We sell drives and motors to machine builders, through distributors and our own web shop. Our drives need a matching AC servo motor with a holding brake and a built-in angle encoder.

1. Rating: 2 kW, 9.55 N m continuous at 2000 rpm, 28.65 N m peak, 3000 rpm maximum. Our 220 V class drive gives 11 A continuous and 33 A peak.
2. The shaft carries 490 N radially at the middle of its usable length and 98 N axially.
3. With power off, the motor holds 10 N m. The brake supply is 24 V DC.
4. Angle feedback is 20 bits a turn, on 5 V and a serial pair.
5. It bolts to existing gearboxes: flange 130 mm square, pilot 110 h7 and 6 mm high, four 9 mm holes on a 145 mm circle. M8 socket screws go in from the motor's side. The shaft end is 22 h6, 55 mm from the flange face, 47 mm usable, with an 8 x 7 x 36 key and an M6 thread 20 mm deep.
6. Customers' cables need MS3102A 20-18P (power) and 20-29P (signal) receptacles, both on the same side.
7. At most 165 mm behind the flange face and 125 mm from the axis to the top of the connectors. Motors stand side by side at 150 mm centres.
8. At most 10.5 kg; one person fits it.
9. IP65 with plugs mated, gearbox oil at the shaft, air to 40 °C. No regreasing.
10. Leaking shaft seals cause returns, so the seal must change without opening the motor. The brake must change without drawing the rotor.
11. 20,000 a year, at a middle price. The maker is a motor factory. Dedicated dies and moulds are affordable, but assembly is by hand, so faults must be found in sub-units before the motor is closed.

---

## What the ratings ask of the inside

The flange fixes the width and the 165 mm limit fixes the length. A stack, two bearings, a brake and an encoder share that length. The load cases are 28.65 N m at the shaft, 490 N at 31.5 mm in front of the flange face, and a winding that runs hot in 40 °C air.

## Fitting everything behind one flange

| Choice | Taken | Alternative, and why it loses |
|---|---|---|
| Bearings | Nested inside the end turns | With flat shields the front bearing must clear the end turns, which takes 8 mm, and the rear one the winding's splice, which takes 13.5 mm. The body grows from 147.5 to 169 mm, over the limit |
| Brake | Behind the rear bearing | Between stack and rear bearing, its 29 mm stretches the bearing span from 75.5 to 104.5 mm, and a brake change means drawing the rotor |
| Stator | One-piece ring, needle-wound | Separate teeth hold more copper, but put twelve joints into a bore that runs with a 0.5 mm gap |
| Angle sensor | Optical, on the motor's own bearings | A magnetic sensor would sit in the brake magnet's stray field. An encoder with its own bearings needs a flexible tether |

Housing and shields follow the flange's square, with the corners cut back to 65 mm from the axis so that the mounting screws have straight access.

## Torque from a 52 mm stack

The stator is 122.2 mm outside and 80 mm in the bore, with 104 sheets of 0.5 mm. The rotor is 79 mm over its wrap. Peak shear in the gap is 28.65 / (2π × 0.0395² × 0.052) = 56 kPa, and 19 kPa at rated torque.

Twelve teeth face ten poles. Each coil has 28 turns of two 1.0 mm wires, so 11 A over 1.57 mm² is 7 A/mm². The needle needs a 3 mm lane between coils, which limits copper to 42 % of the slot. I estimate 10.2 N m at 11 A and 28.8 N m at 33 A. The line voltage induced at 3000 rpm is then 0.93 × 314 / √3 = 169 V, below 220 V, but the winding's own drop under load must still be added.

Each magnet pulls outward with 0.0142 kg × 0.037 m × 314² = 52 N. That is 0.1 MPa on its bond, which holds several even hot; glass tape backs it.

## Keeping the stack tight in a hot housing

The housing is shrunk on with 0.2 mm of interference. At 200 °C its bore opens by 122 × 23.4e-6 × 180 = 0.51 mm, so the stack drops in. Aluminium outgrows steel, and at 110 °C only about 0.07 mm remains. The tolerances of stack and housing add to 0.075 mm, which could use that up, so the housings are bored to suit each batch's measured stacks. A dowel sets the stack's angle. The fit also opens the front spigot bore, which is therefore finished afterwards, true to the stator's bore.

## Shaft and bearings

The 6206 in front slides under a 120 N wave washer. The 6204 behind is fixed both ways, so heat does not shift the brake or the encoder gap. The radial load puts 490 × 119.5 / 75.5 = 776 N on the front bearing and 286 N on the rear. Fatigue life at 3000 rpm is about 88,000 h in front and 60,000 h behind, the latter including axial load and washer.

At peak torque, the 18 mm round left under the output keyway sees 16 × 28.65 / (π × 0.018³) = 25 MPa. At the keyway's end, bending adds 11 MPa. With a notch factor of 3 that makes √(33² + 3 × 75²) = 134 MPa, and C45 bears about 250 in fatigue.

## A brake that is a unit by itself

Six springs of 103 N clamp a splined disc: 618 N × 2 faces × 31.5 mm × 0.35 = 13.6 N m. The coil takes 24² / 30 Ω = 19 W to open it. Six ground spacers set the 0.15 mm gap. Three countersunk screws close the brake, so it is gauged and tested on the bench; three more screws fix it to the rear shield. Its front plate also retains the rear bearing.

## 20 bits without encoder bearings

2048 lines interpolated 512 times give 2²⁰ steps. The disc's hub sits on a ground 1:10 cone, without play, and is turned to the magnets' angle before its screw is tightened. The disc is trued to 3 µm on the hub, which at the 15.5 mm track is 40 arc seconds. The base centres in the brake's bore. Base, board and cap close off the optics, and a small lip seal keeps brake dust out.

## Leads and water

Phase and brake leads rise through a grommeted window into a pedestal under the power receptacle, with half a turn of slack for soldering. The brake leads cross the rear shield inside the cover's O-ring. The encoder leads loop once round the encoder, so the cover lifts far enough to unplug them.

O-rings of 1.5 mm cord in 1.15 mm of room are squeezed by 23 %. The shaft seal has its spring side toward the gearbox oil and is pressed in from outside.

## Pieces and how they are made

| Pieces | Material | Process, and what it asks |
|---|---|---|
| Front and rear shields, cover, pedestal | Aluminium A380 | Die-cast: draft, cored pockets, 0.6 mm stock on seats |
| Housing | 6063-T6 | Extruded, sawn, bored: one section throughout |
| Stator and rotor sheets | M400-50A | Stamped in progressive dies |
| Shaft | C45 | Turned, keywayed, hardened under the seal, ground |
| Brake body, hub, spacers | Sintered steel | Pressed along one axis, working faces machined |
| Brake plate; armature | C45; S235 | Stamped |
| Friction disc | Resin-bonded lining | Moulded, faced, broached |
| Brake springs | Spring steel | Coiled |
| Balance rings | Brass | Stamped, turned |
| Encoder base | PPS-GF40 | Moulded, datums turned |
| Encoder cap; winding end rings | PBT-GF30, V0 grade for the end rings | Moulded |
| Encoder hub | 6061-T6 | Turned |
| Slot liners, separators | PET laminate, class F | Die-cut, folded |
| Encoder board | FR4 | Four layers, 125 °C parts |
| Pedestal gasket; label | NBR; PET | Moulded; die-cut |

Bearings, seals, magnets, wire, code disc, receptacles and screws are bought.

## Assembly and service

1. Bond, insulate, wind and varnish the stator; shrink on the housing; finish the front bore; test the winding's resistance and insulation.
2. Build and test the brake. Run each encoder's base, disc and board on a bench spindle with the motor's cone and pilot bore, and keep them together as a set.
3. Build and balance the rotor; press on the rear shield with its bearing; add hub and brake.
4. Screw the housing to the front shield. Lower the rotor in, guided at both ends against the magnets' pull.
5. Fit and align the encoder; close the cover; pass the power leads through the pedestal, solder them and fit the receptacle; press in the shaft seal.

For a brake change, cover and encoder come off, then three screws and a plug. The shaft must be held meanwhile, because the plate that retains the bearing comes away too.

## Check against the brief

| Need | Verdict |
|---|---|
| 1 Torque and speed | To be tested. The peak estimate has only 0.5 % in hand; if it falls short, the stack must grow into the 17.5 mm of spare length. The winding's heat at 9.55 N m must be worked out |
| 2 Shaft loads | Met: 776 N on the front bearing; about 60,000 h on the rear one, which has the shorter fatigue life |
| 3 Holding 10 N m | To be tested. At a friction of 0.35 it holds 13.6 N m new and 13.0 after 0.17 mm of wear. If friction fell to 0.28, a worn brake with springs of 98 N would hold only 9.9; those of 103 N hold 9.9 × 103 / 98 = 10.4 even then. Whether the hot coil still lifts them across the worn gap must be tested |
| 4 20 bits | Not shown: the board's circuit, which must interpolate 512 times and drive the serial pair from 5 V, is not drawn yet. Disc runout of 40 arc seconds is far coarser than one step |
| 5 Flange and shaft sizes | Met as drawn: 130 square, 110 h7 × 6, 4 × 9 on 145; 22 h6 × 55, 47 usable, key 8 × 7 × 36, M6 × 20 |
| 5 Screws from the motor's side | Met, without room for washers. An M8 head pushed 0.5 mm over in its hole clears the lobe's flank by 72.5 / √2 − 43.5 − 6.5 − 0.5 = 0.77 mm, and the cut corner by 72.5 − 65 − 6.5 − 0.5 = 0.5 mm. With the flank 1 mm further out, a centred head would clear it by only 0.27 mm, and one pushed over would touch |
| 6 Receptacles | Met, both on top; their pin assignment must be checked against the customers' cables |
| 7 Size | Met: 147.5 of 165 mm behind the face, 113.1 of 125 mm above the axis, 130.2 mm wide over the label at 150 mm centres |
| 8 Mass | Met: I estimate about 8 kg from the pieces, of 10.5 allowed |
| 9 IP65, 40 °C | To be tested. I estimate up to 113 °C at the brake and 108 °C at the encoder board. The pedestal gasket's NBR and the receptacle gaskets' neoprene last to about 100 °C, and the O-rings' rubber is not specified yet. All must be FKM unless their places prove cooler |
| 9 No regreasing | Not shown. Common 2RS seals and grease suit about 100 °C, and the rear bearing touches the brake. Both bearings need FKM seals and hot-running grease, whose life must be worked out and tested |
| 10 Seal and brake changes | Met: the seal comes out forward once the output key is off. But the encoder must be aligned to the magnets again after a brake change, as its hub has no key |
| 11 Sub-units testable | Met: the winding is tested in its housing, the brake is tested alone, and the rotor is balanced alone. The encoder has no bearings of its own and would first run on the motor, so its base, disc and board first run as a set on a bench spindle, which is a shop tool |
| 11 Price | Not costed; to be done for 20,000 a year before release |

Two more weak spots remain. The housing's bore still varies by 0.02 mm either way, and the stacks scatter within a batch. Both take from the 0.07 mm of grip left at 110 °C, so stacks over 0.04 mm below their batch's size must be sorted out, and the loosest pairs need a hot torque test. The brake's spline has about half a degree of backlash, so a held axis can rock by that much. Whether that is allowed must be asked of the buyer; if not, the spline needs a closer fit.

design.py (build123d, millimetres) builds the pieces and their assembly, and ends with product, the parts list, where each made piece names the folder of its shop programs. Its other words: bodies: what moves as one, the first standing still; joins: how the copies of a body hold; joints: a tree, each at 0 in the pose drawn; after: joints that move first; stops: copies that meet at the end of a range; springs: their two ends; cables: drawn only; order: each copy with the way it comes from, and how far; show: about six seconds of the product at work; stands: false if it is held, hung or bolted down; mounted: what a wall, door or bench holds; in_place: wound, tied or threaded where it sits; carries: the load of its use; yearly: how many are made in a year; spec: the ratings, loads, sizes and flows of such a product; drives: what moves each axis; tools: tool points with their payload; tolerances: datums, sizes and fits that matter, by piece. Part 1 of 3:

FILE: design.py
"""AC servo motor, 130 mm flange, 2 kW, with spring-applied brake and 20-bit optical encoder.

The pieces on the axis share one frame: z runs rearward from the flange face, y points up to the receptacles.
"""
import math

from build123d import *


# Flange and pilot (130 frame: pilot 110 h7, four 9 mm holes on 145)
FRAME = 130
FLANGE_T = 11.5
FLANGE_R = 14
FLANGE_EDGE = 0.8
MOUNT_PCD, MOUNT_HOLE = 145, 9
PILOT_D, PILOT_H = 110, 6
PILOT_RINGS = (100, 85, 66, 56)  # the face steps down twice and up twice
RING_STEP = 1
MOUTH_D, MOUTH_DEEP = 45, 1.5

# Stations behind the flange face
HOUSING_FROM, HOUSING_TO = 17, 94
SHIELD_TO, LAND_TO = 103, 106
BODY_L = 147.5
POWER_AT, SIGNAL_AT = 73, 128

# Outline of housing and shields: a square with its corners relieved for the mounting bolts
LOBE_WIDE, LOBE_NARROW = 43.5, 42  # the wide lobe carries a screw, and still clears the head of an M8 mounting screw pushed over in its hole
RELIEF_R = 65
LOBE_FILLET, RELIEF_FILLET = 4, 3
GROOVE_W, GROOVE_DEEP, GROOVE_PITCH = 3.7, 3.5, 5.5
FLANK_GROOVE_AT, FLANK_GROOVES = 23.5, 3
TOP_GROOVE_AT, TOP_GROOVES = 26.5, 2
TIE_PCD, TIE_ANGLE = 135, 33.2
TIE_HOLE, TIE_THREAD = 6.6, 15
FRONT_CBORE, FRONT_SEAT = 12, 7
REAR_CBORE, REAR_SEAT = 11, 97

# Shop allowances
STOCK = 0.6  # on die castings, where they are machined
DRAFT, CORE_DRAFT = 1.5, 3
MOULD_DRAFT = 1
LEAD = 0.5  # lead-in chamfers
GASKET_T, GASKET_GAP = 1, 0.8  # flat rubber when free, and when squeezed
CORD, CORD_GROOVE_W, CORD_GROOVE_DEEP = 1.5, 2, 1.15

# Bearings and seals: bore, outside, width
FRONT_BEARING, FRONT_BEARING_AT = (30, 62, 16), 4.5  # 6206, slides
REAR_BEARING, REAR_BEARING_AT = (20, 47, 14), 81  # 6204, fixed
SEAL, SEAL_AT, THROAT_D = (28, 40, 5), MOUTH_DEEP - PILOT_H, 35  # pressed in from outside against the throat's shoulder, its spring toward the gearbox's oil
DUST_SEAL = (12, 22, 5)  # shuts the encoder off from the brake; its light lip has no spring, and points to the brake
LIP_LEAD_ANGLE, LIP_LEADS = 25, {SEAL[0]: 1.35, DUST_SEAL[0]: 1}  # DIN 3760 lead-ins of the two tracks
WAVE_OD, WAVE_ID, WAVE_T, WAVE_H = 61.6, 52.3, 0.7, 2.8  # as fitted; free, it stands 5.5 high

# Inside of the shields
SPIGOT_L, SPIGOT_WALL, SPIGOT_PLAY = 4.5, 2.5, 0.04
FRONT_BOSS_D, FRONT_BOSS_TO = 70, 20
FRONT_FLOOR, FRONT_LEDGE = 0, 3.5
POCKET_FROM, POCKET_TO, POCKET_WALL, POCKET_FLOOR = 62.6, 61.3, 2, 3.5  # cored in the lobes, where the housing covers them
DIMPLE_AT, DIMPLE_OFF, DIMPLE_D, DIMPLE_DEEP = 60.3, 3.6, 4.2, 5  # cored in the flange's back beside each lobe
RIB_T, FRONT_RIBS, FRONT_RIB_TO = 3, 8, 9.5
REAR_BOSS_D, REAR_BOSS_FROM, REAR_LIP_D = 55, 79.5, 41
REAR_WEB_FROM, REAR_POCKET_TO, REAR_POCKET_D = 91, 101.5, 95
REAR_RIBS, REAR_RIB_FROM, BRAKE_BOSS_FROM = 6, 88.5, 88
BOSS_D = 9
REGISTER_D, REGISTER_TO = 98, LAND_TO + SPIGOT_L  # the cover's spigot
PASS_AT, PASS_ANGLE = 45.4, 108  # the brake harness's hole through the rear shield, inside the cover's O-ring

# Stator: a one-piece ring of 12 teeth, wound by needle
STATOR_D, STATOR_BORE, SHRINK = 122, 80, 0.2  # the housing goes on at 200 C; at 110 C it still grips by 0.07, which holds over 300 N m
SHEET, SHEETS = 0.5, 104
STACK_FROM = 24
STACK_L = SHEET * SHEETS
STACK_TO = STACK_FROM + STACK_L
FRONT_BORE, REAR_BORE = 124, 119
TEETH, TOOTH_W = 12, 10
SLOT_FROM, SLOT_TO, SLOT_MOUTH, SLOT_R = 41.6, 55.4, 3.4, 0.4  # the shoes' underside along the tooth, the flat floor along the slot
LANE = 3  # between the two coils of a slot, for a needle 2.6 wide
DOWEL_D, DOWEL_L, DOWEL_PRESS, DOWEL_TIP, DOWEL_AT = 2, 5, 0.02, 59.8, 60  # stands in the housing's bore and clocks the stack as it drops in
NOTCH_W, NOTCH_FLOOR = 2.2, 59.5
SCALLOP_D, SCALLOP_AT = 6, 61.4  # leave 1.4 under the tips of the front pedestal screws
FILM_T, FOLD_R, CUFF = 0.25, 0.3, 3  # the cuff is the creepage to the stack's ends
LIP_SHORT, FOOT_SHORT, CREST_PLAY = 0.1, 0.5, 0.1  # of the liner at the mouth, and of the separator at the tooth and the floor
INSULATOR_D, INSULATOR_BORE, INSULATOR_WALL, FINE_DRAFT = 117.6, 80.6, 1.7, 0.5
SADDLE_T, CHEEK_H, COIL_FROM, COIL_EDGE = 3.8, 8.8, 42.3, 1.1
SADDLE_CORE_L, SADDLE_CORE_W, SADDLE_CORE_DEEP = 11, 5.6, 1.6
PEG_HOLE, PEG_PLAY, PEG_L, PEG_AT = 2, 0.1, 2, 57.7
PEG_SLOT_L = 2.8  # a round hole locates the end ring, and a radial slot clocks it whatever it has shrunk

# Rotor: 10 poles
POLES, MAGNETS_A_POLE = 10, 2
MAGNET_W, MAGNET_T, MAGNET_SEAT = 20.5, 4, 35.2
MAGNET_PLAY, MAGNET_RIB = 0.1, 1
WRAP_T = 0.3
CORE_BORE, CORE_PRESS = 32, 0.04
CORE_KEY_W, CORE_KEY_DEEP = 5, 2.5
BALANCE_D, BALANCE_T = 70, 2

# Shaft end (22 h6, key 8 x 7 to DIN 6885 C, M6 end thread)
SHAFT_D, SHAFT_L, SHAFT_USABLE = 22, 55, 47
KEY_W, KEY_H, KEY_L, KEYWAY_DEEP, KEY_PRESS = 8, 7, 36, 4, 0.03
END_THREAD, END_THREAD_L = 6, 20
COLLAR_D, SHOULDER_D = 37, 26
JOURNAL_PRESS = 0.012  # k5
TAIL_D, HUB_PRESS = 17, 0.02
STUB_D, STUB_TAPER = 9, 1 / 10  # the encoder's cone
CLIP_GROOVE_D, CLIP_GROOVE_W, CLIP_T = 16.2, 1.1, 1  # DIN 471, 17 x 1
HUB_KEY_W, HUB_KEY_L, HUB_KEY_DEEP = 5, 10, 3  # DIN 6885 A

# Brake: 10 N m, 24 V, 19 W; six springs of 103 N give 618 N on two faces of 31.5 mean radius: 13.6 N m at the lining's friction of 0.35, and 10.9 at 0.28, or 10.4 when worn
BRAKE_D, BRAKE_BORE = 86, 26.5
BRAKE_PLAY, BRAKE_PILOT_L, BRAKE_BODY_D = 0.03, 5.5, 86.5
BRAKE_FROM, BRAKE_TO = REAR_BEARING_AT + REAR_BEARING[2], 124
BRAKE_PLATE_T, DISC_T, ARMATURE_T, AIR_GAP = 3, 3, 4.5, 0.15
DISC_AT = BRAKE_FROM + BRAKE_PLATE_T
ARMATURE_AT = DISC_AT + DISC_T
POLE_AT = ARMATURE_AT + ARMATURE_T + AIR_GAP
BRAKE_BODY_T = BRAKE_TO - POLE_AT
BRAKE_PLATE_D, BRAKE_PLATE_BORE, ARMATURE_D, DISC_D = 85.6, 42, 85, 68
LINING_BORE, LINING_H = 58, 0.3  # the disc bears on its rim alone
DISC_HUB_D, DISC_HUB_H, DISC_LEAD = 34, 1.7, 0.6
BRAKE_PCD, BRAKE_HOLE = 76, 4.4
TRIO = (30, 150, 270)  # angles of the screws of brake, cover and board
BETWEEN = (90, 210, 330)  # and of those of brake plate and encoder base
PLATE_HOLE, PLATE_SINK, PLATE_HEAD, PLATE_THREAD_L = 3.3, 6.9, 6.72, 9
SPACER_D, SPACER_BORE, SPACER_PLAY, SEAT_D, SEAT_DEEP = 7.2, 4.2, 0.15, 7.3, 1.5
SPRING_ANGLES = (0, 60, 120, 180, 240, 300)
SPRING_D, SPRING_WIRE, SPRING_COILS, SPRING_L, SPRING_FREE, SPRING_POCKET = 6.5, 1.2, 5.5, 12.2, 16.2, 6.8
COIL_IN, COIL_OUT, COIL_DEEP, TAPE_T, POTTING_T = 44, 67, 12, 0.3, 0.3
COIL_EXIT_AT, SLEEVE_D, SLEEVE_BORE, SLEEVE_HOLE = 29.8, 3.5, 2.5, 3.4
BRAKE_SOCKET, BRAKE_SOCKET_AT = (6, 6, 4.8), 35.7  # width, length, height
SPLINES, SPLINE_D, SPLINE_ROOT, SPLINE_TIP_W, SPLINE_ROOT_W, SPLINE_PLAY = 16, 28.8, 25.4, 1.8, 3, 0.04  # half a degree of backlash
HUB_L, HUB_NECK_D, HUB_TEETH_L, HUB_LEAD = 12, 25, 5.7, 1

# Encoder
BASE_D, BASE_FLOOR, BASE_WALL, BASE_H, BASE_BORE = 54, 2, 1.8, 10.5, 16
BASE_GAP, BASE_PAD_D = 0.8, 6.4  # three pads keep the floor off the brake's warm back
BASE_BOSS_H, BASE_PLAY, BASE_STOCK = 5.5, 0.02, 0.2
BASE_PCD, BASE_AT = 38, BRAKE_TO + BASE_GAP
BOARD_D, BOARD_T, BOARD_BORE, BOARD_PCD, BOARD_HOLE = 53.6, 1.6, 8, 46, 2.7
BOARD_AT = BASE_AT + BASE_H
BOARD_DOWEL_L, BOARD_DOWEL_DEEP, BOARD_DOWEL_AT, BOARD_DOWEL_ANGLE, BOARD_DOWEL_HOLE = 6, 4, 23.5, 60, 2.05
POST_D, POST_PILOT = 5.4, 1.8
CAP_H, CAP_WALL, CAP_SKIRT, CAP_NOTCH_W, CAP_POCKET_D = 6.6, 1.5, 3.6, 12, 4.8
TRACK_R = 15.5
CODE_D, CODE_BORE, CODE_T, CODE_AT = 37, 14, 1, 132.3
CODE_HUB_D, CODE_FLANGE_D, CODE_FLANGE_T = 14, 22, 1.5
STUB_FROM, STUB_TO, CODE_HUB_FROM, CODE_HUB_FLOOR, CODE_HUB_TO = 125.5, 131.3, 126, 131.8, 133.8
EMITTER_D, EMITTER_H, EMITTER_SOCKET_H = 4.7, 4.6, 2
HEADER_AT, HEADER_PITCH, HEADER_SUNK, HEADER_PIN, HEADER_PIN_L, HEADER_SOCKET_H = 22, 2, 0.5, 0.5, 6, 4.3  # the emitter's 2 mm pin header, 1 x 2
SENSOR_W, SENSOR_T, MASK_T = 5, 0.9, 0.6
BOARD_SOCKET, SOCKET_AT, PLUG_PITCH = (9.5, 4, 4.3), 22.5, 1.25
PLUG_OUT, PLUG_PRESS = 2.5, 0.04

LAND_D, COVER_FLANGE_TO = 122, 110.5
COVER_STEP_D, COVER_STEP_TO = 102, 115
COVER_D, COVER_WALL, COVER_DRAFT, COVER_EDGE = 95, 2.4, 1, 1.5
COVER_RIB_W, COVER_RIB_H, COVER_RIB_PITCH, COVER_RIB_FIRST, COVER_RIBS = 3.8, 1.3, 10, 125, 30
TOWER_W, TOWER_TOP = 40, 52
TOWER_ROOM_R, TOWER_ROOF = 48.4, 7  # the room stays inside the O-ring's bore
COVER_PCD, COVER_HOLE, COVER_THREAD = 111, 4.5, 8.5

# Pedestal and receptacles (MS3102A, shell size 20: 1 1/4-18 UNEF, flange 38.1, holes 29.4 apart)
PEDESTAL_W, PEDESTAL_H, PEDESTAL_R, PEDESTAL_WALL, PEDESTAL_DRAFT = 40, 25.3, 4, 3, 0.8
PEDESTAL_BOSS_D, PEDESTAL_PAD_D, PAD_PLAY = 7.4, 5.6, 0.2  # pads pass through the gasket, so that the screws clamp and earth metal on metal
MS_FLANGE, MS_FLANGE_T, MS_FLANGE_R, MS_PITCH, MS_HOLE = 38.1, 4, 3.5, 29.4, 3.4
MS_THREAD_D, MS_THREAD_PITCH, MS_THREAD_DEEP, MS_TURNS, MS_H = 31.75, 25.4 / 18, 0.7, 10, 18
MS_MOUTH, MS_MOUTH_DEEP, MS_PIN_BELOW = 27.5, 15, 4.5
MS_TAIL_D, MS_TAIL_L, MS_INSERT_D, MS_CUP_L, MS_CUTOUT = 27, 5.5, 24, 3, 29
WINDOW_W, WINDOW_L, WINDOW_R, WINDOW_AT = 13, 10, 3.5, 84
GROMMET_T, GROMMET_L = 1, 6
EARTH_X, EARTH_AT, EARTH_ANGLE, EARTH_ROOM = 12, 79.2, 120, 9.6  # behind the stack, where the wall is thick
LUG_W, LUG_L, LUG_TUBE, LUG_BARREL = 8, 18, 4.2, 7
LUG_T, WASHER_T, LOCK_WASHER_T = 1.6, 0.8, 1.2
LABEL_L, LABEL_W, LABEL_T = 56, 32, 0.2


def polar(radius, angle):
    return radius * math.cos(math.radians(angle)), radius * math.sin(math.radians(angle))


def turn(point, angle):
    c, s = polar(1, angle)
    return point[0] * c - point[1] * s, point[0] * s + point[1] * c


def lean(length, angle):
    """What a wall of that length gives way at that draft."""
    return length * math.tan(math.radians(angle))


def ring_of(points, count):
    return [turn(p, 360 * k / count) for k in range(count) for p in points]


TIES = [polar(TIE_PCD / 2, TIE_ANGLE + 90 * k) for k in range(4)]
MOUNTS = [polar(MOUNT_PCD / 2, 45 + 90 * k) for k in range(4)]
DIMPLES = ring_of([(DIMPLE_AT, LOBE_WIDE + DIMPLE_OFF), (LOBE_NARROW + DIMPLE_OFF, DIMPLE_AT)], 4)
BRAKE_BOLTS = [polar(BRAKE_PCD / 2, a) for a in TRIO]
COVER_BOLTS = [polar(COVER_PCD / 2, a) for a in TRIO]
POSTS = [polar(BOARD_PCD / 2, a) for a in TRIO]
BASE_BOLTS = [polar(BASE_PCD / 2, a) for a in BETWEEN]
PLATE_BOLTS = [polar(BRAKE_PCD / 2, a) for a in BETWEEN]
SPACERS = BRAKE_BOLTS + PLATE_BOLTS
SPRINGS = [polar(BRAKE_PCD / 2, a) for a in SPRING_ANGLES]
PEGS = ring_of([(PEG_AT, 0)], 2)
SCALLOPS = [(side * MS_PITCH / 2, SCALLOP_AT) for side in (-1, 1)]
BOARD_DOWELS = ring_of([polar(BOARD_DOWEL_AT, BOARD_DOWEL_ANGLE)], 2)
PASS, COIL_EXIT = polar(PASS_AT, PASS_ANGLE), polar(COIL_EXIT_AT, PASS_ANGLE)
MS_BOLTS = ring_of([(MS_PITCH / 2, MS_PITCH / 2)], 4)
TOP = FRAME / 2


def flat(corners, plane=Plane.XY):
    """A sketch through corners (x, y) or (x, y, radius)."""
    with BuildSketch(plane) as sketch:
        Polygon(*[c[:2] for c in corners], align=None)
        for radius in {c[2] for c in corners if len(c) > 2}:
            spots = [c[:2] for c in corners if c[2:] == (radius,)]
            fillet([v for v in sketch.vertices() if any(math.dist((v.X, v.Y), s) < 1e-4 for s in spots)], radius)
    return sketch.sketch


def section(points):
    """A half section (radius, z), to be revolved about z."""
    return flat(points, Plane.XZ)


def body_corners(grooved=False):
    """The relieved square of housing and shields, anticlockwise."""
    diagonal, corners = RELIEF_R * math.sqrt(2), []
    for k in range(4):
        first, count = ((FLANK_GROOVE_AT, FLANK_GROOVES), (TOP_GROOVE_AT, TOP_GROOVES))[k % 2]
        middles = sorted(s * (first + i * GROOVE_PITCH) for i in range(count if grooved else 0) for s in (-1, 1))
        side = [(x, m + s * GROOVE_W / 2, 0.5) for m in middles for x, s in ((TOP, -1), (TOP - GROOVE_DEEP, -1), (TOP - GROOVE_DEEP, 1), (TOP, 1))]
        side += [(TOP, LOBE_WIDE, LOBE_FILLET), (diagonal - LOBE_WIDE, LOBE_WIDE, RELIEF_FILLET),
                 (LOBE_NARROW, diagonal - LOBE_NARROW, RELIEF_FILLET), (LOBE_NARROW, TOP, LOBE_FILLET)]
        corners += [(*turn(c, 90 * k), c[2]) for c in side]
    return corners


def keyhole(z, diameter, width, top, corner=2):
    """A disc with a tongue that reaches up to the receptacle's tower."""
    with BuildSketch(Plane.XY.offset(z)) as sketch:
        Circle(diameter / 2)
        with Locations((0, top / 2)):
            RectangleRounded(width, top, corner)
        fillet([v for v in sketch.vertices() if abs(math.hypot(v.X, v.Y) - diameter / 2) < 1e-4 and abs(abs(v.X) - width / 2) < 1e-4], 1.5)
    return sketch.sketch


def drill_hole(diameter, depth, point=140):
    """Half section of a blind hole from z = 0 down, with the drill's point."""
    r = diameter / 2
    return section([(0, 0), (r, 0), (r, -depth), (0, -depth - lean(r, 90 - point / 2))])


def tapped_hole(d, pitch, length):
    """A blind tapped hole from z = 0 down: the thread at its major diameter, the core three pitches further."""
    with BuildPart() as hole:
        revolve(drill_hole(d - pitch, length + 3 * pitch), Axis.Z)
        Cylinder(d / 2, length, align=HANGING)
    return hole.part


STANDING = (Align.CENTER, Align.CENTER, Align.MIN)
HANGING = (Align.CENTER, Align.CENTER, Align.MAX)
FLIP = Rot(180, 0, 0)
UPRIGHT = Rot(-90, 0, 0)  # z points to the receptacles' side


# ---------------------------------------------------------------- the skin

def spigot(bore, face, way):
    """Outside of a spigot with its O-ring groove, from the joint face to its end."""
    r, groove = (bore - SPIGOT_PLAY) / 2, bore / 2 - CORD_GROOVE_DEEP
    near, far = (SPIGOT_L - LEAD - CORD_GROOVE_W) / 2, (SPIGOT_L - LEAD + CORD_GROOVE_W) / 2
    steps = [(r, 0), (r, near), (groove, near), (groove, far), (r, far), (r, SPIGOT_L - LEAD), (r - LEAD, SPIGOT_L)]
    return [(radius, face + way * z) for radius, z in steps]


WAVE_AT = FRONT_BEARING_AT - WAVE_H
FRONT_SPIGOT = spigot(FRONT_BORE, HOUSING_FROM, 1)
FRONT_SEAT_R = FRONT_BEARING[1] / 2 + 0.01
FRONT_BORES = [(FRONT_SEAT_R + LEAD, FRONT_BOSS_TO), (FRONT_SEAT_R, FRONT_BOSS_TO - LEAD), (FRONT_SEAT_R, WAVE_AT), (THROAT_D / 2, WAVE_AT)]
SEAL_TO = SEAL_AT + SEAL[2]
SEAL_BORES = [(MOUTH_D / 2, -PILOT_H), (MOUTH_D / 2, SEAL_AT), (SEAL[1] / 2 + 0.2, SEAL_AT), (SEAL[1] / 2, SEAL_AT + LEAD), (SEAL[1] / 2, SEAL_TO), (THROAT_D / 2, SEAL_TO)]
PILOT = [(PILOT_D / 2 - 0.008 - LEAD, -PILOT_H), (PILOT_D / 2 - 0.008, LEAD - PILOT_H), (PILOT_D / 2 - 0.008, 0)]


def lobe_pockets():
    """A pocket in each lobe, between the spigot and the flat."""
    with BuildSketch(Plane.XY.offset(HOUSING_FROM + STOCK)) as pockets:
        with PolarLocations(0, 4):
            for side, end in ((Align.MIN, TIES[0][1] - FRONT_CBORE / 2 - POCKET_WALL), (Align.MAX, LOBE_NARROW - POCKET_WALL)):
                Rectangle(POCKET_TO, end, align=(Align.MIN, side))
        Circle(POCKET_FROM, mode=Mode.SUBTRACT)
        fillet(pockets.vertices(), 1.6)
    return pockets.sketch


def core_pin(diameter, length, draft=DRAFT):
    """A tapered pin of the die, standing on z = 0 with its thick end."""
    with BuildPart() as pin:
        Cone(diameter / 2, diameter / 2 - lean(length, draft), length, align=STANDING)
    return pin.part


def front_shield_casting():
    end = HOUSING_FROM + SPIGOT_L
    wall = FRONT_BORE / 2 - SPIGOT_WALL
    with BuildPart() as casting:
        with BuildSketch(Plane.XY.offset(FLANGE_T)):
            RectangleRounded(FRAME, FRAME, FLANGE_R)
        extrude(amount=-FLANGE_T - STOCK, taper=DRAFT)
        chamfer(casting.faces().sort_by(Axis.Z)[0].edges(), FLANGE_EDGE + STOCK)
        extrude(flat(body_corners(), Plane.XY.offset(FLANGE_T)), HOUSING_FROM + STOCK - FLANGE_T, taper=DRAFT)
        # pilot with its stepped face, and the spigot
        face = []
        for d, before, after in zip(PILOT_RINGS, (0, 1, 2, 1), (1, 2, 1, 0)):
            face += [(d / 2 + (0 if after > before else 0.1), before * RING_STEP - PILOT_H), (d / 2 - (0.1 if after > before else 0), after * RING_STEP - PILOT_H)]
        pilot, outside = PILOT_D / 2 + STOCK / 2, FRONT_BORE / 2 + STOCK / 2
        revolve(section([(0, 0), (pilot + lean(PILOT_H, CORE_DRAFT), 0), (pilot, -PILOT_H), *face, (0, -PILOT_H)]), Axis.Z)
        revolve(section([(0, FLANGE_T), (outside + lean(end - FLANGE_T, DRAFT), FLANGE_T), (outside, end), (0, end)]), Axis.Z)
        # room for the end turns, round the bearing boss
        boss = FRONT_BOSS_D / 2
        revolve(section([(0, end), (0, FRONT_BOSS_TO), (boss, FRONT_BOSS_TO), (boss + lean(FRONT_BOSS_TO, CORE_DRAFT), FRONT_FLOOR, 2), (PILOT_D / 2 - 8, FRONT_FLOOR, 2),
                         (PILOT_D / 2 - 3, FRONT_LEDGE, 2), (wall - lean(end - FRONT_LEDGE, 1.5), FRONT_LEDGE, 1), (wall, end)]), Axis.Z, mode=Mode.SUBTRACT)
        with BuildSketch(Plane.XY.offset(FRONT_FLOOR - 1)):
            with PolarLocations((boss + wall) / 2 - 1.5, FRONT_RIBS, 180 / FRONT_RIBS):
                Rectangle(wall - boss, RIB_T + 1)
        extrude(amount=FRONT_RIB_TO + 1, taper=2.5)
        with BuildSketch(Plane.XY.offset(FRONT_LEDGE - 1)):
            with PolarLocations(wall - 2, FRONT_RIBS, 180 / FRONT_RIBS):
                Rectangle(6, RIB_T + 1 - 2 * lean(FRONT_LEDGE, 2.5))
        extrude(amount=FRONT_RIB_TO + 1 - FRONT_LEDGE, taper=2.5)
        # cored bores
        seat, throat, seal, mouth = ((d - STOCK) / 2 for d in (FRONT_BEARING[1], THROAT_D, SEAL[1], MOUTH_D))
        revolve(section([(0, end), (seat, end), (seat - lean(end - WAVE_AT, 2.2), WAVE_AT + STOCK), (throat, WAVE_AT + STOCK), (throat - 0.15, SEAL_TO - STOCK), (seal - lean(SEAL[2], CORE_DRAFT), SEAL_TO - STOCK),
                         (seal, SEAL_AT - STOCK), (mouth - 0.1, SEAL_AT - STOCK), (mouth, -PILOT_H), (0, -PILOT_H)]), Axis.Z, mode=Mode.SUBTRACT)
        extrude(lobe_pockets(), POCKET_FLOOR - HOUSING_FROM - STOCK, taper=2.5, mode=Mode.SUBTRACT)
        with Locations(*[Pos(*p, FLANGE_T) * FLIP for p in DIMPLES]):
            add(core_pin(DIMPLE_D, DIMPLE_DEEP, 4), mode=Mode.SUBTRACT)
        with Locations(*[(*p, -STOCK) for p in MOUNTS]):
            add(core_pin(MOUNT_HOLE - STOCK / 2, FLANGE_T + STOCK), mode=Mode.SUBTRACT)
        with Locations(*[(*p, -STOCK) for p in TIES]):
            add(core_pin(FRONT_CBORE - STOCK, FRONT_SEAT, CORE_DRAFT), mode=Mode.SUBTRACT)
            add(core_pin(TIE_HOLE - STOCK / 2, HOUSING_FROM + 2 * STOCK, 2), mode=Mode.SUBTRACT)
    return casting.part


def make_front_shield():
    end = HOUSING_FROM + SPIGOT_L
    with BuildPart() as shield:
        add(front_shield_casting())
        revolve(section([*PILOT, (FRAME, 0), (FRAME, -PILOT_H)]), Axis.Z, mode=Mode.SUBTRACT)
        revolve(section([*FRONT_SPIGOT, (FRAME, end), (FRAME, HOUSING_FROM)]), Axis.Z, mode=Mode.SUBTRACT)
        revolve(section([*FRONT_BORES, *reversed(SEAL_BORES), (0, -PILOT_H), (0, FRONT_BOSS_TO)]), Axis.Z, mode=Mode.SUBTRACT)
        with Locations(*[Pos(*p) * FLIP for p in MOUNTS]):
            CounterSinkHole(MOUNT_HOLE / 2, MOUNT_HOLE / 2 + LEAD, FLANGE_T + 1, 90)
        with Locations(*[Pos(*p) * FLIP for p in TIES]):
            CounterBoreHole(TIE_HOLE / 2, FRONT_CBORE / 2, FRONT_SEAT, HOUSING_FROM + 1)
            CounterSinkHole(TIE_HOLE / 2, FRONT_CBORE / 2 + LEAD, 1, 90)
    return shield.part


STATOR_SEAT = [(FRONT_BORE / 2 + LEAD, HOUSING_FROM), (FRONT_BORE / 2, HOUSING_FROM + 1), (FRONT_BORE / 2, HOUSING_FROM + SPIGOT_L), (STATOR_D / 2, STACK_FROM - LEAD),
               (STATOR_D / 2, STACK_TO), (REAR_BORE / 2, STACK_TO)]
REAR_MOUTH = [(REAR_BORE / 2, HOUSING_TO - 1), (REAR_BORE / 2 + LEAD, HOUSING_TO)]
PEDESTAL_BOLTS = [(x, POWER_AT + z) for x, z in MS_BOLTS]


def make_housing():
    with BuildPart() as housing:
        extrude(flat(body_corners(grooved=True), Plane.XY.offset(HOUSING_FROM)), HOUSING_TO - HOUSING_FROM)
        revolve(section([(0, HOUSING_FROM), *STATOR_SEAT, *REAR_MOUTH, (0, HOUSING_TO)]), Axis.Z, mode=Mode.SUBTRACT)
        with Locations(*[Pos(*p, HOUSING_TO) for p in TIES], *[Pos(*p, HOUSING_FROM) * FLIP for p in TIES]):
            add(tapped_hole(6, 1, TIE_THREAD), mode=Mode.SUBTRACT)
        # under the pedestal: the leads' window, its four screws, the earth screw and the stator's dowel
        with BuildSketch(Plane.XZ.offset(-TOP)):
            with Locations((0, WINDOW_AT)):
                RectangleRounded(WINDOW_W, WINDOW_L, WINDOW_R)
            with Locations(*PEDESTAL_BOLTS):
                Circle(3 / 2)
            with Locations((EARTH_X, EARTH_AT)):
                Circle(4 / 2)
            with Locations((0, DOWEL_AT)):
                Circle((DOWEL_D - DOWEL_PRESS) / 2)
        extrude(amount=10, mode=Mode.SUBTRACT)
    return housing.part


REAR_SPIGOT = spigot(REAR_BORE, HOUSING_TO, -1)
REAR_SEAT_R = REAR_BEARING[1] / 2
REAR_BORES = [(BRAKE_D / 2 + LEAD, REGISTER_TO), (BRAKE_D / 2, REGISTER_TO - LEAD), (BRAKE_D / 2, BRAKE_FROM), (REAR_SEAT_R + LEAD, BRAKE_FROM),
              (REAR_SEAT_R, BRAKE_FROM - LEAD), (REAR_SEAT_R, REAR_BEARING_AT), (REAR_LIP_D / 2, REAR_BEARING_AT), (REAR_LIP_D / 2, REAR_BOSS_FROM)]
REGISTER = spigot(REGISTER_D, LAND_TO, 1)


def rear_shield_casting():
    face, end = HOUSING_TO - STOCK, HOUSING_TO - SPIGOT_L
    wall, boss = REAR_BORE / 2 - SPIGOT_WALL, REAR_BOSS_D / 2
    with BuildPart() as casting:
        extrude(flat(body_corners(), Plane.XY.offset(face)), SHIELD_TO - face, taper=DRAFT)
        chamfer(casting.faces().sort_by(Axis.Z)[-1].edges(), LEAD)
        with BuildSketch(Plane.XY.offset(SHIELD_TO)):
            Circle(LAND_D / 2 + 0.2)
        extrude(amount=LAND_TO + STOCK - SHIELD_TO, taper=CORE_DRAFT)
        register, outside = REGISTER_D / 2 + STOCK / 2, REAR_BORE / 2 + STOCK / 2
        revolve(section([(0, end), (outside, end), (outside + lean(SPIGOT_L, CORE_DRAFT), face), (register + STOCK, face), (register, REGISTER_TO), (0, REGISTER_TO)]), Axis.Z)
        # room for the leads, cored deep round the brake's recess
        inner = REAR_POCKET_D / 2
        revolve(section([(0, end), (wall, end), (wall - lean(REAR_POCKET_TO - end, CORE_DRAFT), REAR_POCKET_TO, 1), (inner + lean(REAR_POCKET_TO - REAR_WEB_FROM, CORE_DRAFT), REAR_POCKET_TO, 1),
                         (inner, REAR_WEB_FROM, 2), (0, REAR_WEB_FROM)]), Axis.Z, mode=Mode.SUBTRACT)
        revolve(section([(0, REAR_BOSS_FROM), (boss, REAR_BOSS_FROM), (boss + lean(REAR_WEB_FROM - REAR_BOSS_FROM, CORE_DRAFT), REAR_WEB_FROM, 1.5), (boss + 4, REAR_WEB_FROM), (boss + 4, face), (0, face)]), Axis.Z)
        with BuildSketch(Plane.XY.offset(REAR_WEB_FROM)):
            with PolarLocations((boss + BRAKE_PCD / 2) / 2, REAR_RIBS, TRIO[0]):
                Rectangle(BRAKE_PCD / 2 - boss + 3, RIB_T + 0.5)
        extrude(amount=REAR_RIB_FROM - REAR_WEB_FROM, taper=CORE_DRAFT)
        with BuildSketch(Plane.XY.offset(REAR_WEB_FROM)):
            with Locations(*BRAKE_BOLTS):
                Circle(BOSS_D / 2)
        extrude(amount=BRAKE_BOSS_FROM - REAR_WEB_FROM, taper=CORE_DRAFT)
        with BuildSketch(Plane.XY.offset(REAR_POCKET_TO + 1)):
            with Locations(*COVER_BOLTS):
                Circle(BOSS_D / 2 + 0.5)
        extrude(amount=HOUSING_TO - REAR_POCKET_TO - 1, taper=CORE_DRAFT)
        # cored recess and bearing seat
        recess, seat, lip = BRAKE_D / 2 - STOCK / 2, REAR_SEAT_R - STOCK / 2, REAR_LIP_D / 2 - STOCK / 2
        revolve(section([(0, REGISTER_TO), (recess, REGISTER_TO), (recess - lean(REGISTER_TO - BRAKE_FROM, 2.6), BRAKE_FROM + STOCK), (seat, BRAKE_FROM + STOCK),
                         (seat - lean(REAR_BEARING[2], 2.6), REAR_BEARING_AT + STOCK), (lip, REAR_BEARING_AT + STOCK), (lip - 0.2, REAR_BOSS_FROM), (0, REAR_BOSS_FROM)]), Axis.Z, mode=Mode.SUBTRACT)
        with Locations(*[Pos(*p, LAND_TO + STOCK) * FLIP for p in COVER_BOLTS]):
            add(core_pin(3, COVER_THREAD), mode=Mode.SUBTRACT)
    return casting.part


def make_rear_shield():
    with BuildPart() as shield:
        add(rear_shield_casting())
        revolve(section([*REAR_SPIGOT, (FRAME, HOUSING_TO - SPIGOT_L), (FRAME, HOUSING_TO)]), Axis.Z, mode=Mode.SUBTRACT)
        revolve(section([*REGISTER, (FRAME, REGISTER_TO), (FRAME, LAND_TO)]), Axis.Z, mode=Mode.SUBTRACT)
        revolve(section([*REAR_BORES, (0, REAR_BOSS_FROM), (0, REGISTER_TO)]), Axis.Z, mode=Mode.SUBTRACT)
        with Locations(*[(*p, SHIELD_TO) for p in TIES]):
            CounterBoreHole(TIE_HOLE / 2, REAR_CBORE / 2, SHIELD_TO - REAR_SEAT, SHIELD_TO - HOUSING_TO)
        with Locations(*[(*p, LAND_TO) for p in COVER_BOLTS]):
            add(tapped_hole(4, 0.7, COVER_THREAD), mode=Mode.SUBTRACT)
        with Locations(*[(*p, BRAKE_FROM) for p in BRAKE_BOLTS]):
            Cylinder(4 / 2, BRAKE_FROM - REAR_BOSS_FROM, align=HANGING, mode=Mode.SUBTRACT)
        with Locations((*PASS, REGISTER_TO)):
            Hole(SLEEVE_HOLE / 2, REGISTER_TO - REAR_WEB_FROM)
    return shield.part


COVER_FROM, COVER_SEAT_TO = LAND_TO - STOCK, REGISTER_TO + LEAD
COVER_SEAT = [(REGISTER_D / 2 + LEAD, LAND_TO), (REGISTER_D / 2, LAND_TO + 1), (REGISTER_D / 2, COVER_SEAT_TO), (COVER_D / 2 - COVER_WALL - 1, COVER_SEAT_TO)]
TOWER_BOLTS = [(x, SIGNAL_AT + z) for x, z in MS_BOLTS]


def cover_room():
    seat = (REGISTER_D - STOCK) / 2
    with BuildPart() as room:
        with BuildSketch(Plane.XY.offset(COVER_FROM)):
            Rectangle(TOWER_W - 2 * COVER_WALL + 0.8, TOWER_TOP, align=(Align.CENTER, Align.MIN))
            Circle(TOWER_ROOM_R, mode=Mode.INTERSECT)
            Circle(COVER_D / 2 - COVER_WALL)
        extrude(amount=BODY_L - COVER_WALL - COVER_FROM, taper=COVER_DRAFT + 0.3)
        fillet(room.faces().sort_by(Axis.Z)[-1].edges(), 0.8)
        with Locations((0, 0, COVER_FROM)):
            add(core_pin(2 * seat, COVER_SEAT_TO - STOCK - COVER_FROM))
    return room.part


def tower_core(length=12):
    """The cored hole for the receptacle, widening outward."""
    r = MS_CUTOUT / 2 - 0.8
    with BuildPart() as core:
        with Locations(Pos(0, TOWER_TOP - TOWER_ROOF - 1, SIGNAL_AT) * UPRIGHT):
            Cone(r, r + lean(length, 4), length, align=STANDING)
    return core.part


def cover_casting():
    face = COVER_FROM
    length = BODY_L - face
    roof = TOWER_TOP + STOCK / 2 + lean(length, COVER_DRAFT)
    with BuildPart() as casting:
        extrude(keyhole(face, COVER_D, TOWER_W + lean(length, COVER_DRAFT), roof, 2.5), length, taper=COVER_DRAFT)
        fillet([e for e in casting.faces().sort_by(Axis.Z)[-1].edges() if e.geom_type == GeomType.CIRCLE and e.radius > TOWER_W], COVER_EDGE / 2)
        with BuildSketch(Plane.XY.offset(face)):
            with PolarLocations(COVER_D / 2 + COVER_RIB_H - 2, COVER_RIBS, COVER_RIB_FIRST, COVER_RIB_PITCH * COVER_RIBS):
                Rectangle(4, COVER_RIB_W)
        extrude(amount=length - COVER_EDGE, taper=COVER_DRAFT)
        land, step = LAND_D / 2, COVER_STEP_D / 2
        revolve(section([(0, face), (land, face), (land - lean(COVER_FLANGE_TO - face, CORE_DRAFT), COVER_FLANGE_TO, 0.8), (step, COVER_FLANGE_TO, 0.8),
                         (step - lean(COVER_STEP_TO - COVER_FLANGE_TO, CORE_DRAFT), COVER_STEP_TO, 1.5), (0, COVER_STEP_TO)]), Axis.Z)
        split(bisect_by=Plane((0, roof, face), z_dir=(0, *polar(1, COVER_DRAFT))), keep=Keep.BOTTOM)  # the flange is flat where the tower stands
        add(cover_room(), mode=Mode.SUBTRACT)
        add(tower_core(), mode=Mode.SUBTRACT)
    return casting.part


def make_encoder_cover():
    with BuildPart() as cover:
        add(cover_casting())
        split(bisect_by=Plane.XY.offset(LAND_TO))
        revolve(section([(0, LAND_TO), *COVER_SEAT, (0, COVER_SEAT_TO)]), Axis.Z, mode=Mode.SUBTRACT)
        with Locations(Pos(0, TOWER_TOP, SIGNAL_AT) * UPRIGHT):
            Box(FRAME, FRAME, 5, align=STANDING, mode=Mode.SUBTRACT)
            Cylinder(MS_CUTOUT / 2, TOWER_ROOF + 2, align=HANGING, mode=Mode.SUBTRACT)
            with Locations(*MS_BOLTS):
                Cylinder(3 / 2, TOWER_ROOF + 2, align=HANGING, mode=Mode.SUBTRACT)
        with Locations(*[(*p, COVER_FLANGE_TO) for p in COVER_BOLTS]):
            Hole(COVER_HOLE / 2, COVER_FLANGE_TO - LAND_TO)
    return cover.part


def pedestal_corners(width, boss):
    """The square room in the pedestal, between its four corner bosses."""
    inner = (MS_PITCH - boss) / 2
    return [(*turn(c, 90 * k), c[2]) for k in range(4) for c in ((width / 2, inner, 1), (inner, inner, boss / 2), (inner, width / 2, 1))]


def pedestal_casting():
    with BuildPart() as casting:
        with BuildSketch(Plane.XY.offset(-STOCK)):
            RectangleRounded(PEDESTAL_W, PEDESTAL_W, PEDESTAL_R)
        extrude(amount=PEDESTAL_H + 2 * STOCK, taper=PEDESTAL_DRAFT)
        extrude(flat(pedestal_corners(PEDESTAL_W - 2 * PEDESTAL_WALL, PEDESTAL_BOSS_D), Plane.XY.offset(-STOCK)), PEDESTAL_H + STOCK - PEDESTAL_WALL, taper=DRAFT, mode=Mode.SUBTRACT)
        with BuildSketch(Plane.XY.offset(PEDESTAL_H - PEDESTAL_WALL)):
            Circle(MS_CUTOUT / 2)
        extrude(amount=PEDESTAL_WALL + STOCK, taper=CORE_DRAFT, mode=Mode.SUBTRACT)
    return casting.part


def make_pedestal():
    with BuildPart() as pedestal:
        add(pedestal_casting())
        Box(2 * PEDESTAL_W, 2 * PEDESTAL_W, PEDESTAL_H, align=STANDING, mode=Mode.INTERSECT)
        with BuildSketch():
            Rectangle(2 * PEDESTAL_W, 2 * PEDESTAL_W)
            with Locations(*MS_BOLTS):
                Circle(PEDESTAL_PAD_D / 2, mode=Mode.SUBTRACT)
        extrude(amount=GASKET_GAP, mode=Mode.SUBTRACT)
        with Locations(*MS_BOLTS):
            Hole(MS_HOLE / 2)
    return pedestal.part


def make_receptacle_shell():
    """z = 0 is the flange's underside."""
    r, top = MS_THREAD_D / 2, MS_FLANGE_T + MS_H
    crests = [top - 3 - k * MS_THREAD_PITCH for k in range(MS_TURNS)]
    thread = [p for z in crests for p in ((r, z), (r, z - 0.2), (r - MS_THREAD_DEEP, z - 0.1 - MS_THREAD_PITCH / 2))]
    with BuildPart() as shell:
        with BuildSketch():
            RectangleRounded(MS_FLANGE, MS_FLANGE, MS_FLANGE_R)
            with Locations(*MS_BOLTS):
                Circle(MS_HOLE / 2, mode=Mode.SUBTRACT)
        extrude(amount=MS_FLANGE_T)
        chamfer(shell.faces().sort_by(Axis.Z)[-1].outer_wire().edges(), 0.4)
        revolve(section([(0, top), (r - 1.3, top), (r - MS_THREAD_DEEP, top - 0.6), (r - MS_THREAD_DEEP, top - 2.4), *thread, (r - MS_THREAD_DEEP, MS_FLANGE_T),
                         (MS_TAIL_D / 2, 0), (MS_TAIL_D / 2, -MS_TAIL_L), (0, -MS_TAIL_L)]), Axis.Z)
        revolve(section([(0, top), (MS_MOUTH / 2 + 0.3, top), (MS_MOUTH / 2, top - 0.3), (MS_MOUTH / 2, top - MS_MOUTH_DEEP), (MS_INSERT_D / 2, top - MS_MOUTH_DEEP),
                         (MS_INSERT_D / 2, -MS_TAIL_L), (0, -MS_TAIL_L)]), Axis.Z, mode=Mode.SUBTRACT)
        with Locations((0, MS_MOUTH / 2 - 0.4, top - MS_MOUTH_DEEP)):
            Box(3, 1.8, MS_MOUTH_DEEP - 1.5, align=STANDING)  # polarising key
    return shell.part


# Contacts as (x, y, diameter): size 12 is 2.4 across, size 16 is 1.6
POWER_PINS = {name: (*polar(radius, angle), d) for name, radius, angle, d in (
    ("U", 8.5, 30, 2.4), ("V", 0, 0, 2.4), ("W", 8.5, 150, 2.4), ("earth", 8.5, 345, 1.6), ("brake+", 8.5, 72, 1.6), ("brake-", 8.5, 108, 1.6),
    ("A", 8.5, 195, 1.6), ("C", 8.5, 245, 1.6), ("D", 8.5, 295, 1.6))}
SIGNAL_PINS = {k + 1: (*(polar(9.5, 90 + 30 * k) if k < 12 else polar(4.3, 90 + 72 * (k - 12))), 1.6) for k in range(17)}


def receptacle_insert(pins):
    with BuildPart() as insert:
        with BuildSketch(Plane.XY.offset(-MS_TAIL_L)):
            Circle(MS_INSERT_D / 2)
            for x, y, d in pins.values():
                with Locations((x, y)):
                    Circle(d / 2, mode=Mode.SUBTRACT)
        extrude(amount=MS_TAIL_L + MS_FLANGE_T + MS_H - MS_MOUTH_DEEP)
    return insert.part


def receptacle_contacts(pins):
    tip = MS_FLANGE_T + MS_H - MS_PIN_BELOW
    with BuildPart() as contacts:
        for x, y, d in pins.values():
            r, cup, end = d / 2, d / 2 + 0.6, -MS_TAIL_L - MS_CUP_L
            pin = revolve(section([(0, tip), (r / 3, tip), (r, tip - r), (r, -MS_TAIL_L), (cup, -MS_TAIL_L), (cup, end), (0, end)]), Axis.Z, mode=Mode.PRIVATE)
            with Locations((x, y)):
                add(pin)
    return contacts.part


def make_power_insert():
    return receptacle_insert(POWER_PINS)


def make_power_contacts():
    return receptacle_contacts(POWER_PINS)


def make_signal_insert():
    return receptacle_insert(SIGNAL_PINS)


def make_signal_contacts():
    return receptacle_contacts(SIGNAL_PINS)


def make_receptacle_gasket():
    with BuildPart() as gasket:
        with BuildSketch():
            RectangleRounded(MS_FLANGE, MS_FLANGE, MS_FLANGE_R)
            Circle(MS_CUTOUT / 2, mode=Mode.SUBTRACT)
            with Locations(*MS_BOLTS):
                Circle(MS_HOLE / 2, mode=Mode.SUBTRACT)
        extrude(amount=GASKET_T)
    return gasket.part


def make_pedestal_gasket():
    """Its collar is the grommet of the leads' window; the earth lug lies in its opening."""
    with BuildPart() as gasket:
        with BuildSketch():
            RectangleRounded(PEDESTAL_W, PEDESTAL_W, PEDESTAL_R)
            with Locations(*MS_BOLTS):
                Circle((PEDESTAL_PAD_D + PAD_PLAY) / 2, mode=Mode.SUBTRACT)
            with Locations(Pos(EARTH_X, POWER_AT - EARTH_AT) * Rot(0, 0, EARTH_ANGLE) * Pos((LUG_L - LUG_W / 2) / 2, 0)):
                SlotCenterToCenter(LUG_L - LUG_W / 2, EARTH_ROOM, mode=Mode.SUBTRACT)
        extrude(amount=GASKET_T)
        with BuildSketch():
            with Locations((0, POWER_AT - WINDOW_AT)):
                RectangleRounded(WINDOW_W, WINDOW_L, WINDOW_R)
        extrude(amount=-GROMMET_L)
        with BuildSketch(Plane.XY.offset(GASKET_T)):
            with Locations((0, POWER_AT - WINDOW_AT)):
                RectangleRounded(WINDOW_W - 2 * GROMMET_T, WINDOW_L - 2 * GROMMET_T, WINDOW_R - GROMMET_T)
        extrude(amount=-GASKET_T - GROMMET_L, mode=Mode.SUBTRACT)
    return gasket.part


def make_label():
    with BuildPart() as label:
        with BuildSketch():
            RectangleRounded(LABEL_L, LABEL_W, 2)
        extrude(amount=LABEL_T)
    return label.part


# ---------------------------------------------------------------- stator

HALF_PITCH = 180 / TEETH


def slot_side(u, gap):
    """How far from a tooth's middle line the slot's middle lies at u along the tooth, less a gap."""
    return lean(u, HALF_PITCH) - gap / math.cos(math.radians(HALF_PITCH))


def slot_floor(v, gap=0):
    """How far along a tooth the slot's floor lies at v beside its middle line, less a gap."""
    return (SLOT_TO - gap) / math.cos(math.radians(HALF_PITCH)) - lean(v, HALF_PITCH)


def both_sides(half):
    """Points (u, v) beside a tooth and their mirror images beside the next, seen along the slot between them."""
    near = [turn(p, -HALF_PITCH) for p in half]
    return [*near, *[(w, -s) for w, s in reversed(near)]]


def slot_corners():
    """The slot between the tooth on +x and the next, with its mouth running on into the bore."""
    mouth, flank = STATOR_BORE / 2 - 3, TOOTH_W / 2
    half = [(mouth, slot_side(mouth, SLOT_MOUTH / 2)), (SLOT_FROM, slot_side(SLOT_FROM, SLOT_MOUTH / 2)), (SLOT_FROM, flank), (slot_floor(flank), flank)]
    return [(*turn(p, HALF_PITCH), SLOT_R) for p in both_sides(half)]


NOTCH = [(side * NOTCH_W / 2, y, 0.3) for side, y in ((-1, NOTCH_FLOOR), (1, NOTCH_FLOOR), (1, STATOR_D / 2 + 1), (-1, STATOR_D / 2 + 1))]


def make_stator_lamination():
    with BuildPart() as lamination:
        with BuildSketch():
            Circle((STATOR_D + SHRINK) / 2)
            Circle(STATOR_BORE / 2, mode=Mode.SUBTRACT)
            with PolarLocations(0, TEETH):
                add(flat(slot_corners()), mode=Mode.SUBTRACT)
            add(flat(NOTCH), mode=Mode.SUBTRACT)
            with Locations(*SCALLOPS):
                Circle(SCALLOP_D / 2, mode=Mode.SUBTRACT)
            with Locations(PEGS[0]):
                Circle(PEG_HOLE / 2, mode=Mode.SUBTRACT)
            with Locations(PEGS[1]):
                SlotOverall(PEG_SLOT_L, PEG_HOLE, mode=Mode.SUBTRACT)
        extrude(amount=SHEET)
    return lamination.part


def saddle_cores():
    with BuildPart() as cores:
        with BuildSketch():
            with PolarLocations((COIL_FROM + SLOT_TO) / 2, TEETH):
                RectangleRounded(SADDLE_CORE_L, SADDLE_CORE_W, 1.5)
        extrude(amount=SADDLE_CORE_DEEP, taper=CORE_DRAFT)
    return cores.part

def make_tooth_insulator():
    """One ring for each end of the stack, with the lamination's own slots, so that their mouths stay open; z = 0 lies on the stack."""
    outside, bore = INSULATOR_D / 2, INSULATOR_BORE / 2
    with BuildPart() as insulator:
        # the plate with its outer wall, and the inner cheeks that hold the end turns
        give, wall = lean(CHEEK_H, MOULD_DRAFT), outside - INSULATOR_WALL
        revolve(section([(bore, 0), (outside, 0), (outside - give, CHEEK_H), (wall, CHEEK_H), (wall - give, CUFF, 0.4), (bore, CUFF)]), Axis.Z)
        with BuildSketch():
            RegularPolygon(COIL_FROM, TEETH, major_radius=False, rotation=HALF_PITCH)
        extrude(amount=CHEEK_H, taper=MOULD_DRAFT)
        Cone(bore, bore + give, CHEEK_H, align=STANDING, mode=Mode.SUBTRACT)
        # a rounded saddle on each tooth
        with BuildSketch(Plane.YZ.offset(COIL_FROM - LEAD), mode=Mode.PRIVATE) as saddle:
            with Locations((0, CUFF)):
                RectangleRounded(TOOTH_W - 0.2, 2 * (SADDLE_T - CUFF), SADDLE_T - CUFF - 0.05)
        with PolarLocations(0, TEETH):
            add(extrude(saddle.sketch, wall + LEAD - COIL_FROM + LEAD, mode=Mode.PRIVATE))
            add(extrude(flat(slot_corners()), CHEEK_H, dir=(0, 0, 1), taper=-FINE_DRAFT, mode=Mode.PRIVATE), mode=Mode.SUBTRACT)
        add(saddle_cores(), mode=Mode.SUBTRACT)
        with Locations(*[Pos(*p) * FLIP for p in PEGS]):
            add(core_pin(PEG_HOLE - PEG_PLAY, PEG_L, CORE_DRAFT))
    return insulator.part


FILM_L, COIL_SIDE = STACK_L + 2 * CUFF, TOOTH_W / 2 + FILM_T


def liner_path():
    """The film's middle, from the mouth under one shoe, round the slot, and back under the other."""
    shoe, flank = SLOT_FROM + FILM_T / 2, TOOTH_W / 2 + FILM_T / 2
    return both_sides([(shoe, slot_side(shoe, SLOT_MOUTH / 2 + LIP_SHORT)), (shoe, flank), (slot_floor(flank, FILM_T / 2), flank)])


def separator_path():
    """A hat that lines the needle's lane. Its feet are the slot's wedge: they lap the liner's lips by 3.5."""
    foot, leg = SLOT_FROM + 1.5 * FILM_T, (LANE - FILM_T) / 2
    crest = turn((SLOT_TO - 1.5 * FILM_T - CREST_PLAY, -leg), HALF_PITCH)
    return both_sides([(foot, COIL_SIDE + FOOT_SHORT), (foot, slot_side(foot, leg)), crest])


def folded_film(path):
    """It lies in the slot along +x; z = 0 is the stack's middle."""
    with BuildPart() as film:
        with BuildSketch():
            with BuildLine():
                FilletPolyline(*path, radius=FOLD_R + FILM_T / 2)
            trace(line_width=FILM_T)
        extrude(amount=FILM_L / 2, both=True)
    return film.part


def make_slot_liner():
    return folded_film(liner_path())


def make_phase_separator():
    return folded_film(separator_path())


def coil_build(u):
    """The coil's thickness at u along its tooth, as far as the lane."""
    return slot_side(u, LANE / 2) - COIL_SIDE


def make_coil():
    """28 turns of two 1.0 mm wires round the tooth along +x: 44 mm2 of copper a side, in a window of 76 and half a slot of 104. z = 0 is the stack's middle."""
    length, corner = STACK_L + 2 * SADDLE_T, SADDLE_T - CUFF
    ridge = turn((SLOT_TO - FILM_T, -LANE / 2), HALF_PITCH)[0]
    with BuildPart() as coil:
        for u, build in ((COIL_FROM, coil_build(COIL_FROM)), (ridge, coil_build(ridge)), (slot_floor(COIL_SIDE + COIL_EDGE, FILM_T), COIL_EDGE)):
            with BuildSketch(Plane.YZ.offset(u)):
                RectangleRounded(2 * (COIL_SIDE + build), length + 2 * build, build + corner)
        loft(ruled=True)
        with BuildSketch(Plane.YZ):
            RectangleRounded(2 * COIL_SIDE, length, corner)
        extrude(amount=STATOR_D, mode=Mode.SUBTRACT)
    return coil.part


# ---------------------------------------------------------------- rotor

RING_AT = STACK_FROM - BALANCE_T
CORE_END = STACK_TO + BALANCE_T
COLLAR_AT = FRONT_BEARING_AT + FRONT_BEARING[2]
CLIP_AT = BRAKE_FROM + HUB_L
TAIL_TO = CLIP_AT + 4
HUB_KEY_AT = BRAKE_FROM + HUB_L / 2
CORE_KEYWAY_W, CORE_KEYWAY_FLOOR = CORE_KEY_W + 0.1, CORE_BORE / 2 - CORE_KEY_DEEP - 0.2
STUB_THREAD_L = 10
# The shaft's lands from its tip to the encoder's cone: diameter, where it ends, ground or not
SHAFT_LANDS = [(SHAFT_D - 0.006, SHAFT_USABLE - SHAFT_L, True), (SEAL[0], FRONT_BEARING_AT - 1.5, True), (FRONT_BEARING[0] + JOURNAL_PRESS, COLLAR_AT, True),
               (COLLAR_D, RING_AT, False), (CORE_BORE + CORE_PRESS, CORE_END + LEAD, True), (SHOULDER_D, REAR_BEARING_AT, False),
               (REAR_BEARING[0] + JOURNAL_PRESS, BRAKE_FROM - 0.2, True), (TAIL_D + HUB_PRESS, TAIL_TO, True), (DUST_SEAL[0], STUB_FROM, True)]
# Keyways for the output key (P9), the rotor core and the brake hub (P9): floor, width, from, to
KEYWAYS = [(SHAFT_D / 2 - KEYWAY_DEEP, KEY_W - KEY_PRESS, -SHAFT_L - KEY_W, KEY_L - SHAFT_L),
           (CORE_KEYWAY_FLOOR, CORE_KEYWAY_W, STACK_FROM - CORE_KEY_W / 2 + 0.1, REAR_BEARING_AT + CORE_KEY_W),
           (TAIL_D / 2 - HUB_KEY_DEEP, HUB_KEY_W - KEY_PRESS, HUB_KEY_AT - HUB_KEY_L / 2, HUB_KEY_AT + HUB_KEY_L / 2)]


def stub_radius(z):
    return (STUB_D - STUB_TAPER * (z - STUB_FROM)) / 2


def shaft_outline(grinding=0):
    """(radius, z) from tip to tail; each land has its lead-in at the end that a part is pushed over."""
    points, start = [], -SHAFT_L
    for d, end, ground in SHAFT_LANDS:
        r, edge = d / 2 + grinding * ground, LIP_LEADS.get(d, LEAD) + grinding * ground
        run = lean(edge, 90 - LIP_LEAD_ANGLE) if d in LIP_LEADS else edge
        if end == COLLAR_AT:  # the front journal rises from the seal's track in one chamfer
            points += [(r, start + r - points[-1][0])]
        else:
            points += [(r - edge, start), (r, start + run)] if end < COLLAR_AT else [(r, start)]
        points += [(r, end - run), (r - edge, end)] if start >= RING_AT else [(r, end)]
        start = end
    edge = 0.3 + grinding
    return [*points, *[(stub_radius(z) + grinding, z) for z in (STUB_FROM, STUB_TO - edge)], (stub_radius(STUB_TO - edge) + grinding - edge, STUB_TO)]


def make_shaft():
    with BuildPart() as shaft:
        revolve(section([(0, -SHAFT_L), *shaft_outline(), (0, STUB_TO)]), Axis.Z)
        with Locations((0, 0, CLIP_AT)):
            Cylinder(TAIL_D, CLIP_GROOVE_W, align=STANDING, mode=Mode.SUBTRACT)
            Cylinder(CLIP_GROOVE_D / 2, CLIP_GROOVE_W, align=STANDING)
        for floor, width, first, last in KEYWAYS:
            with BuildSketch(Plane.XZ.offset(-floor)):
                with Locations((0, (first + last) / 2)):
                    SlotOverall(last - first, width, rotation=90)
            extrude(amount=-10, mode=Mode.SUBTRACT)
        with Locations(Pos(0, 0, -SHAFT_L) * FLIP):
            add(tapped_hole(END_THREAD, 1, END_THREAD_L), mode=Mode.SUBTRACT)
        with Locations((0, 0, STUB_TO)):
            add(tapped_hole(3, 0.5, STUB_THREAD_L), mode=Mode.SUBTRACT)
    return shaft.part


def make_output_key():
    """z = 0 is the keyway's floor, the square end lies at x = 0."""
    with BuildPart() as key:
        with BuildSketch():
            SlotOverall(2 * KEY_L, KEY_W)
            Rectangle(KEY_L, KEY_W, align=(Align.MIN, Align.CENTER), mode=Mode.INTERSECT)
        extrude(amount=KEY_H)
        chamfer(key.faces().sort_by(Axis.Z)[0].edges() + key.faces().sort_by(Axis.Z)[-1].edges(), 0.4)
    return key.part


def make_hub_key():
    with BuildPart() as key:
        with BuildSketch():
            SlotOverall(HUB_KEY_L, HUB_KEY_W)
        extrude(amount=HUB_KEY_W)
        chamfer(key.faces().sort_by(Axis.Z)[0].edges() + key.faces().sort_by(Axis.Z)[-1].edges(), 0.3)
    return key.part


def rotor_corners():
    """Ten flats for the magnets, with a rib between each two."""
    v = (MAGNET_W + MAGNET_PLAY) / 2
    pole = [(MAGNET_SEAT + MAGNET_RIB, -v), (MAGNET_SEAT, -v), (MAGNET_SEAT, v), (MAGNET_SEAT + MAGNET_RIB, v)]
    return [(*p, 0.3) for p in ring_of(pole, POLES)]


def make_rotor_lamination():
    with BuildPart() as lamination:
        extrude(flat(rotor_corners()), SHEET)
        with BuildSketch():
            Circle(CORE_BORE / 2)
            with Locations((0, CORE_BORE / 2)):
                RectangleRounded(CORE_KEY_W, 2 * CORE_KEY_DEEP, 0.4, mode=Mode.SUBTRACT)  # the tongue that keys it
        extrude(amount=SHEET, mode=Mode.SUBTRACT)
    return lamination.part


def make_magnet():
    with BuildPart() as magnet:
        with BuildSketch() as loaf:
            Circle(MAGNET_SEAT + MAGNET_T)
            with Locations((MAGNET_SEAT, 0)):
                Rectangle(2 * MAGNET_T, MAGNET_W, align=(Align.MIN, Align.CENTER), mode=Mode.INTERSECT)
            chamfer(loaf.vertices().group_by(Axis.X)[0], 0.3)
        extrude(amount=STACK_L / MAGNETS_A_POLE)
    return magnet.part


def tube(outside, bore, length):
    with BuildPart() as ring:
        Cylinder(outside / 2, length, align=STANDING)
        Hole(bore / 2)
    return ring.part


def make_magnet_wrap():
    return tube(2 * (MAGNET_SEAT + MAGNET_T + WRAP_T), 2 * (MAGNET_SEAT + MAGNET_T), STACK_L)


def make_balance_ring():
    with BuildPart() as ring:
        Cylinder(BALANCE_D / 2, BALANCE_T, align=STANDING)
        Hole(CORE_BORE / 2)
        chamfer(ring.edges().filter_by(GeomType.CIRCLE).sort_by(SortBy.RADIUS)[:2].sort_by(Axis.Z)[0], LEAD)
    return ring.part
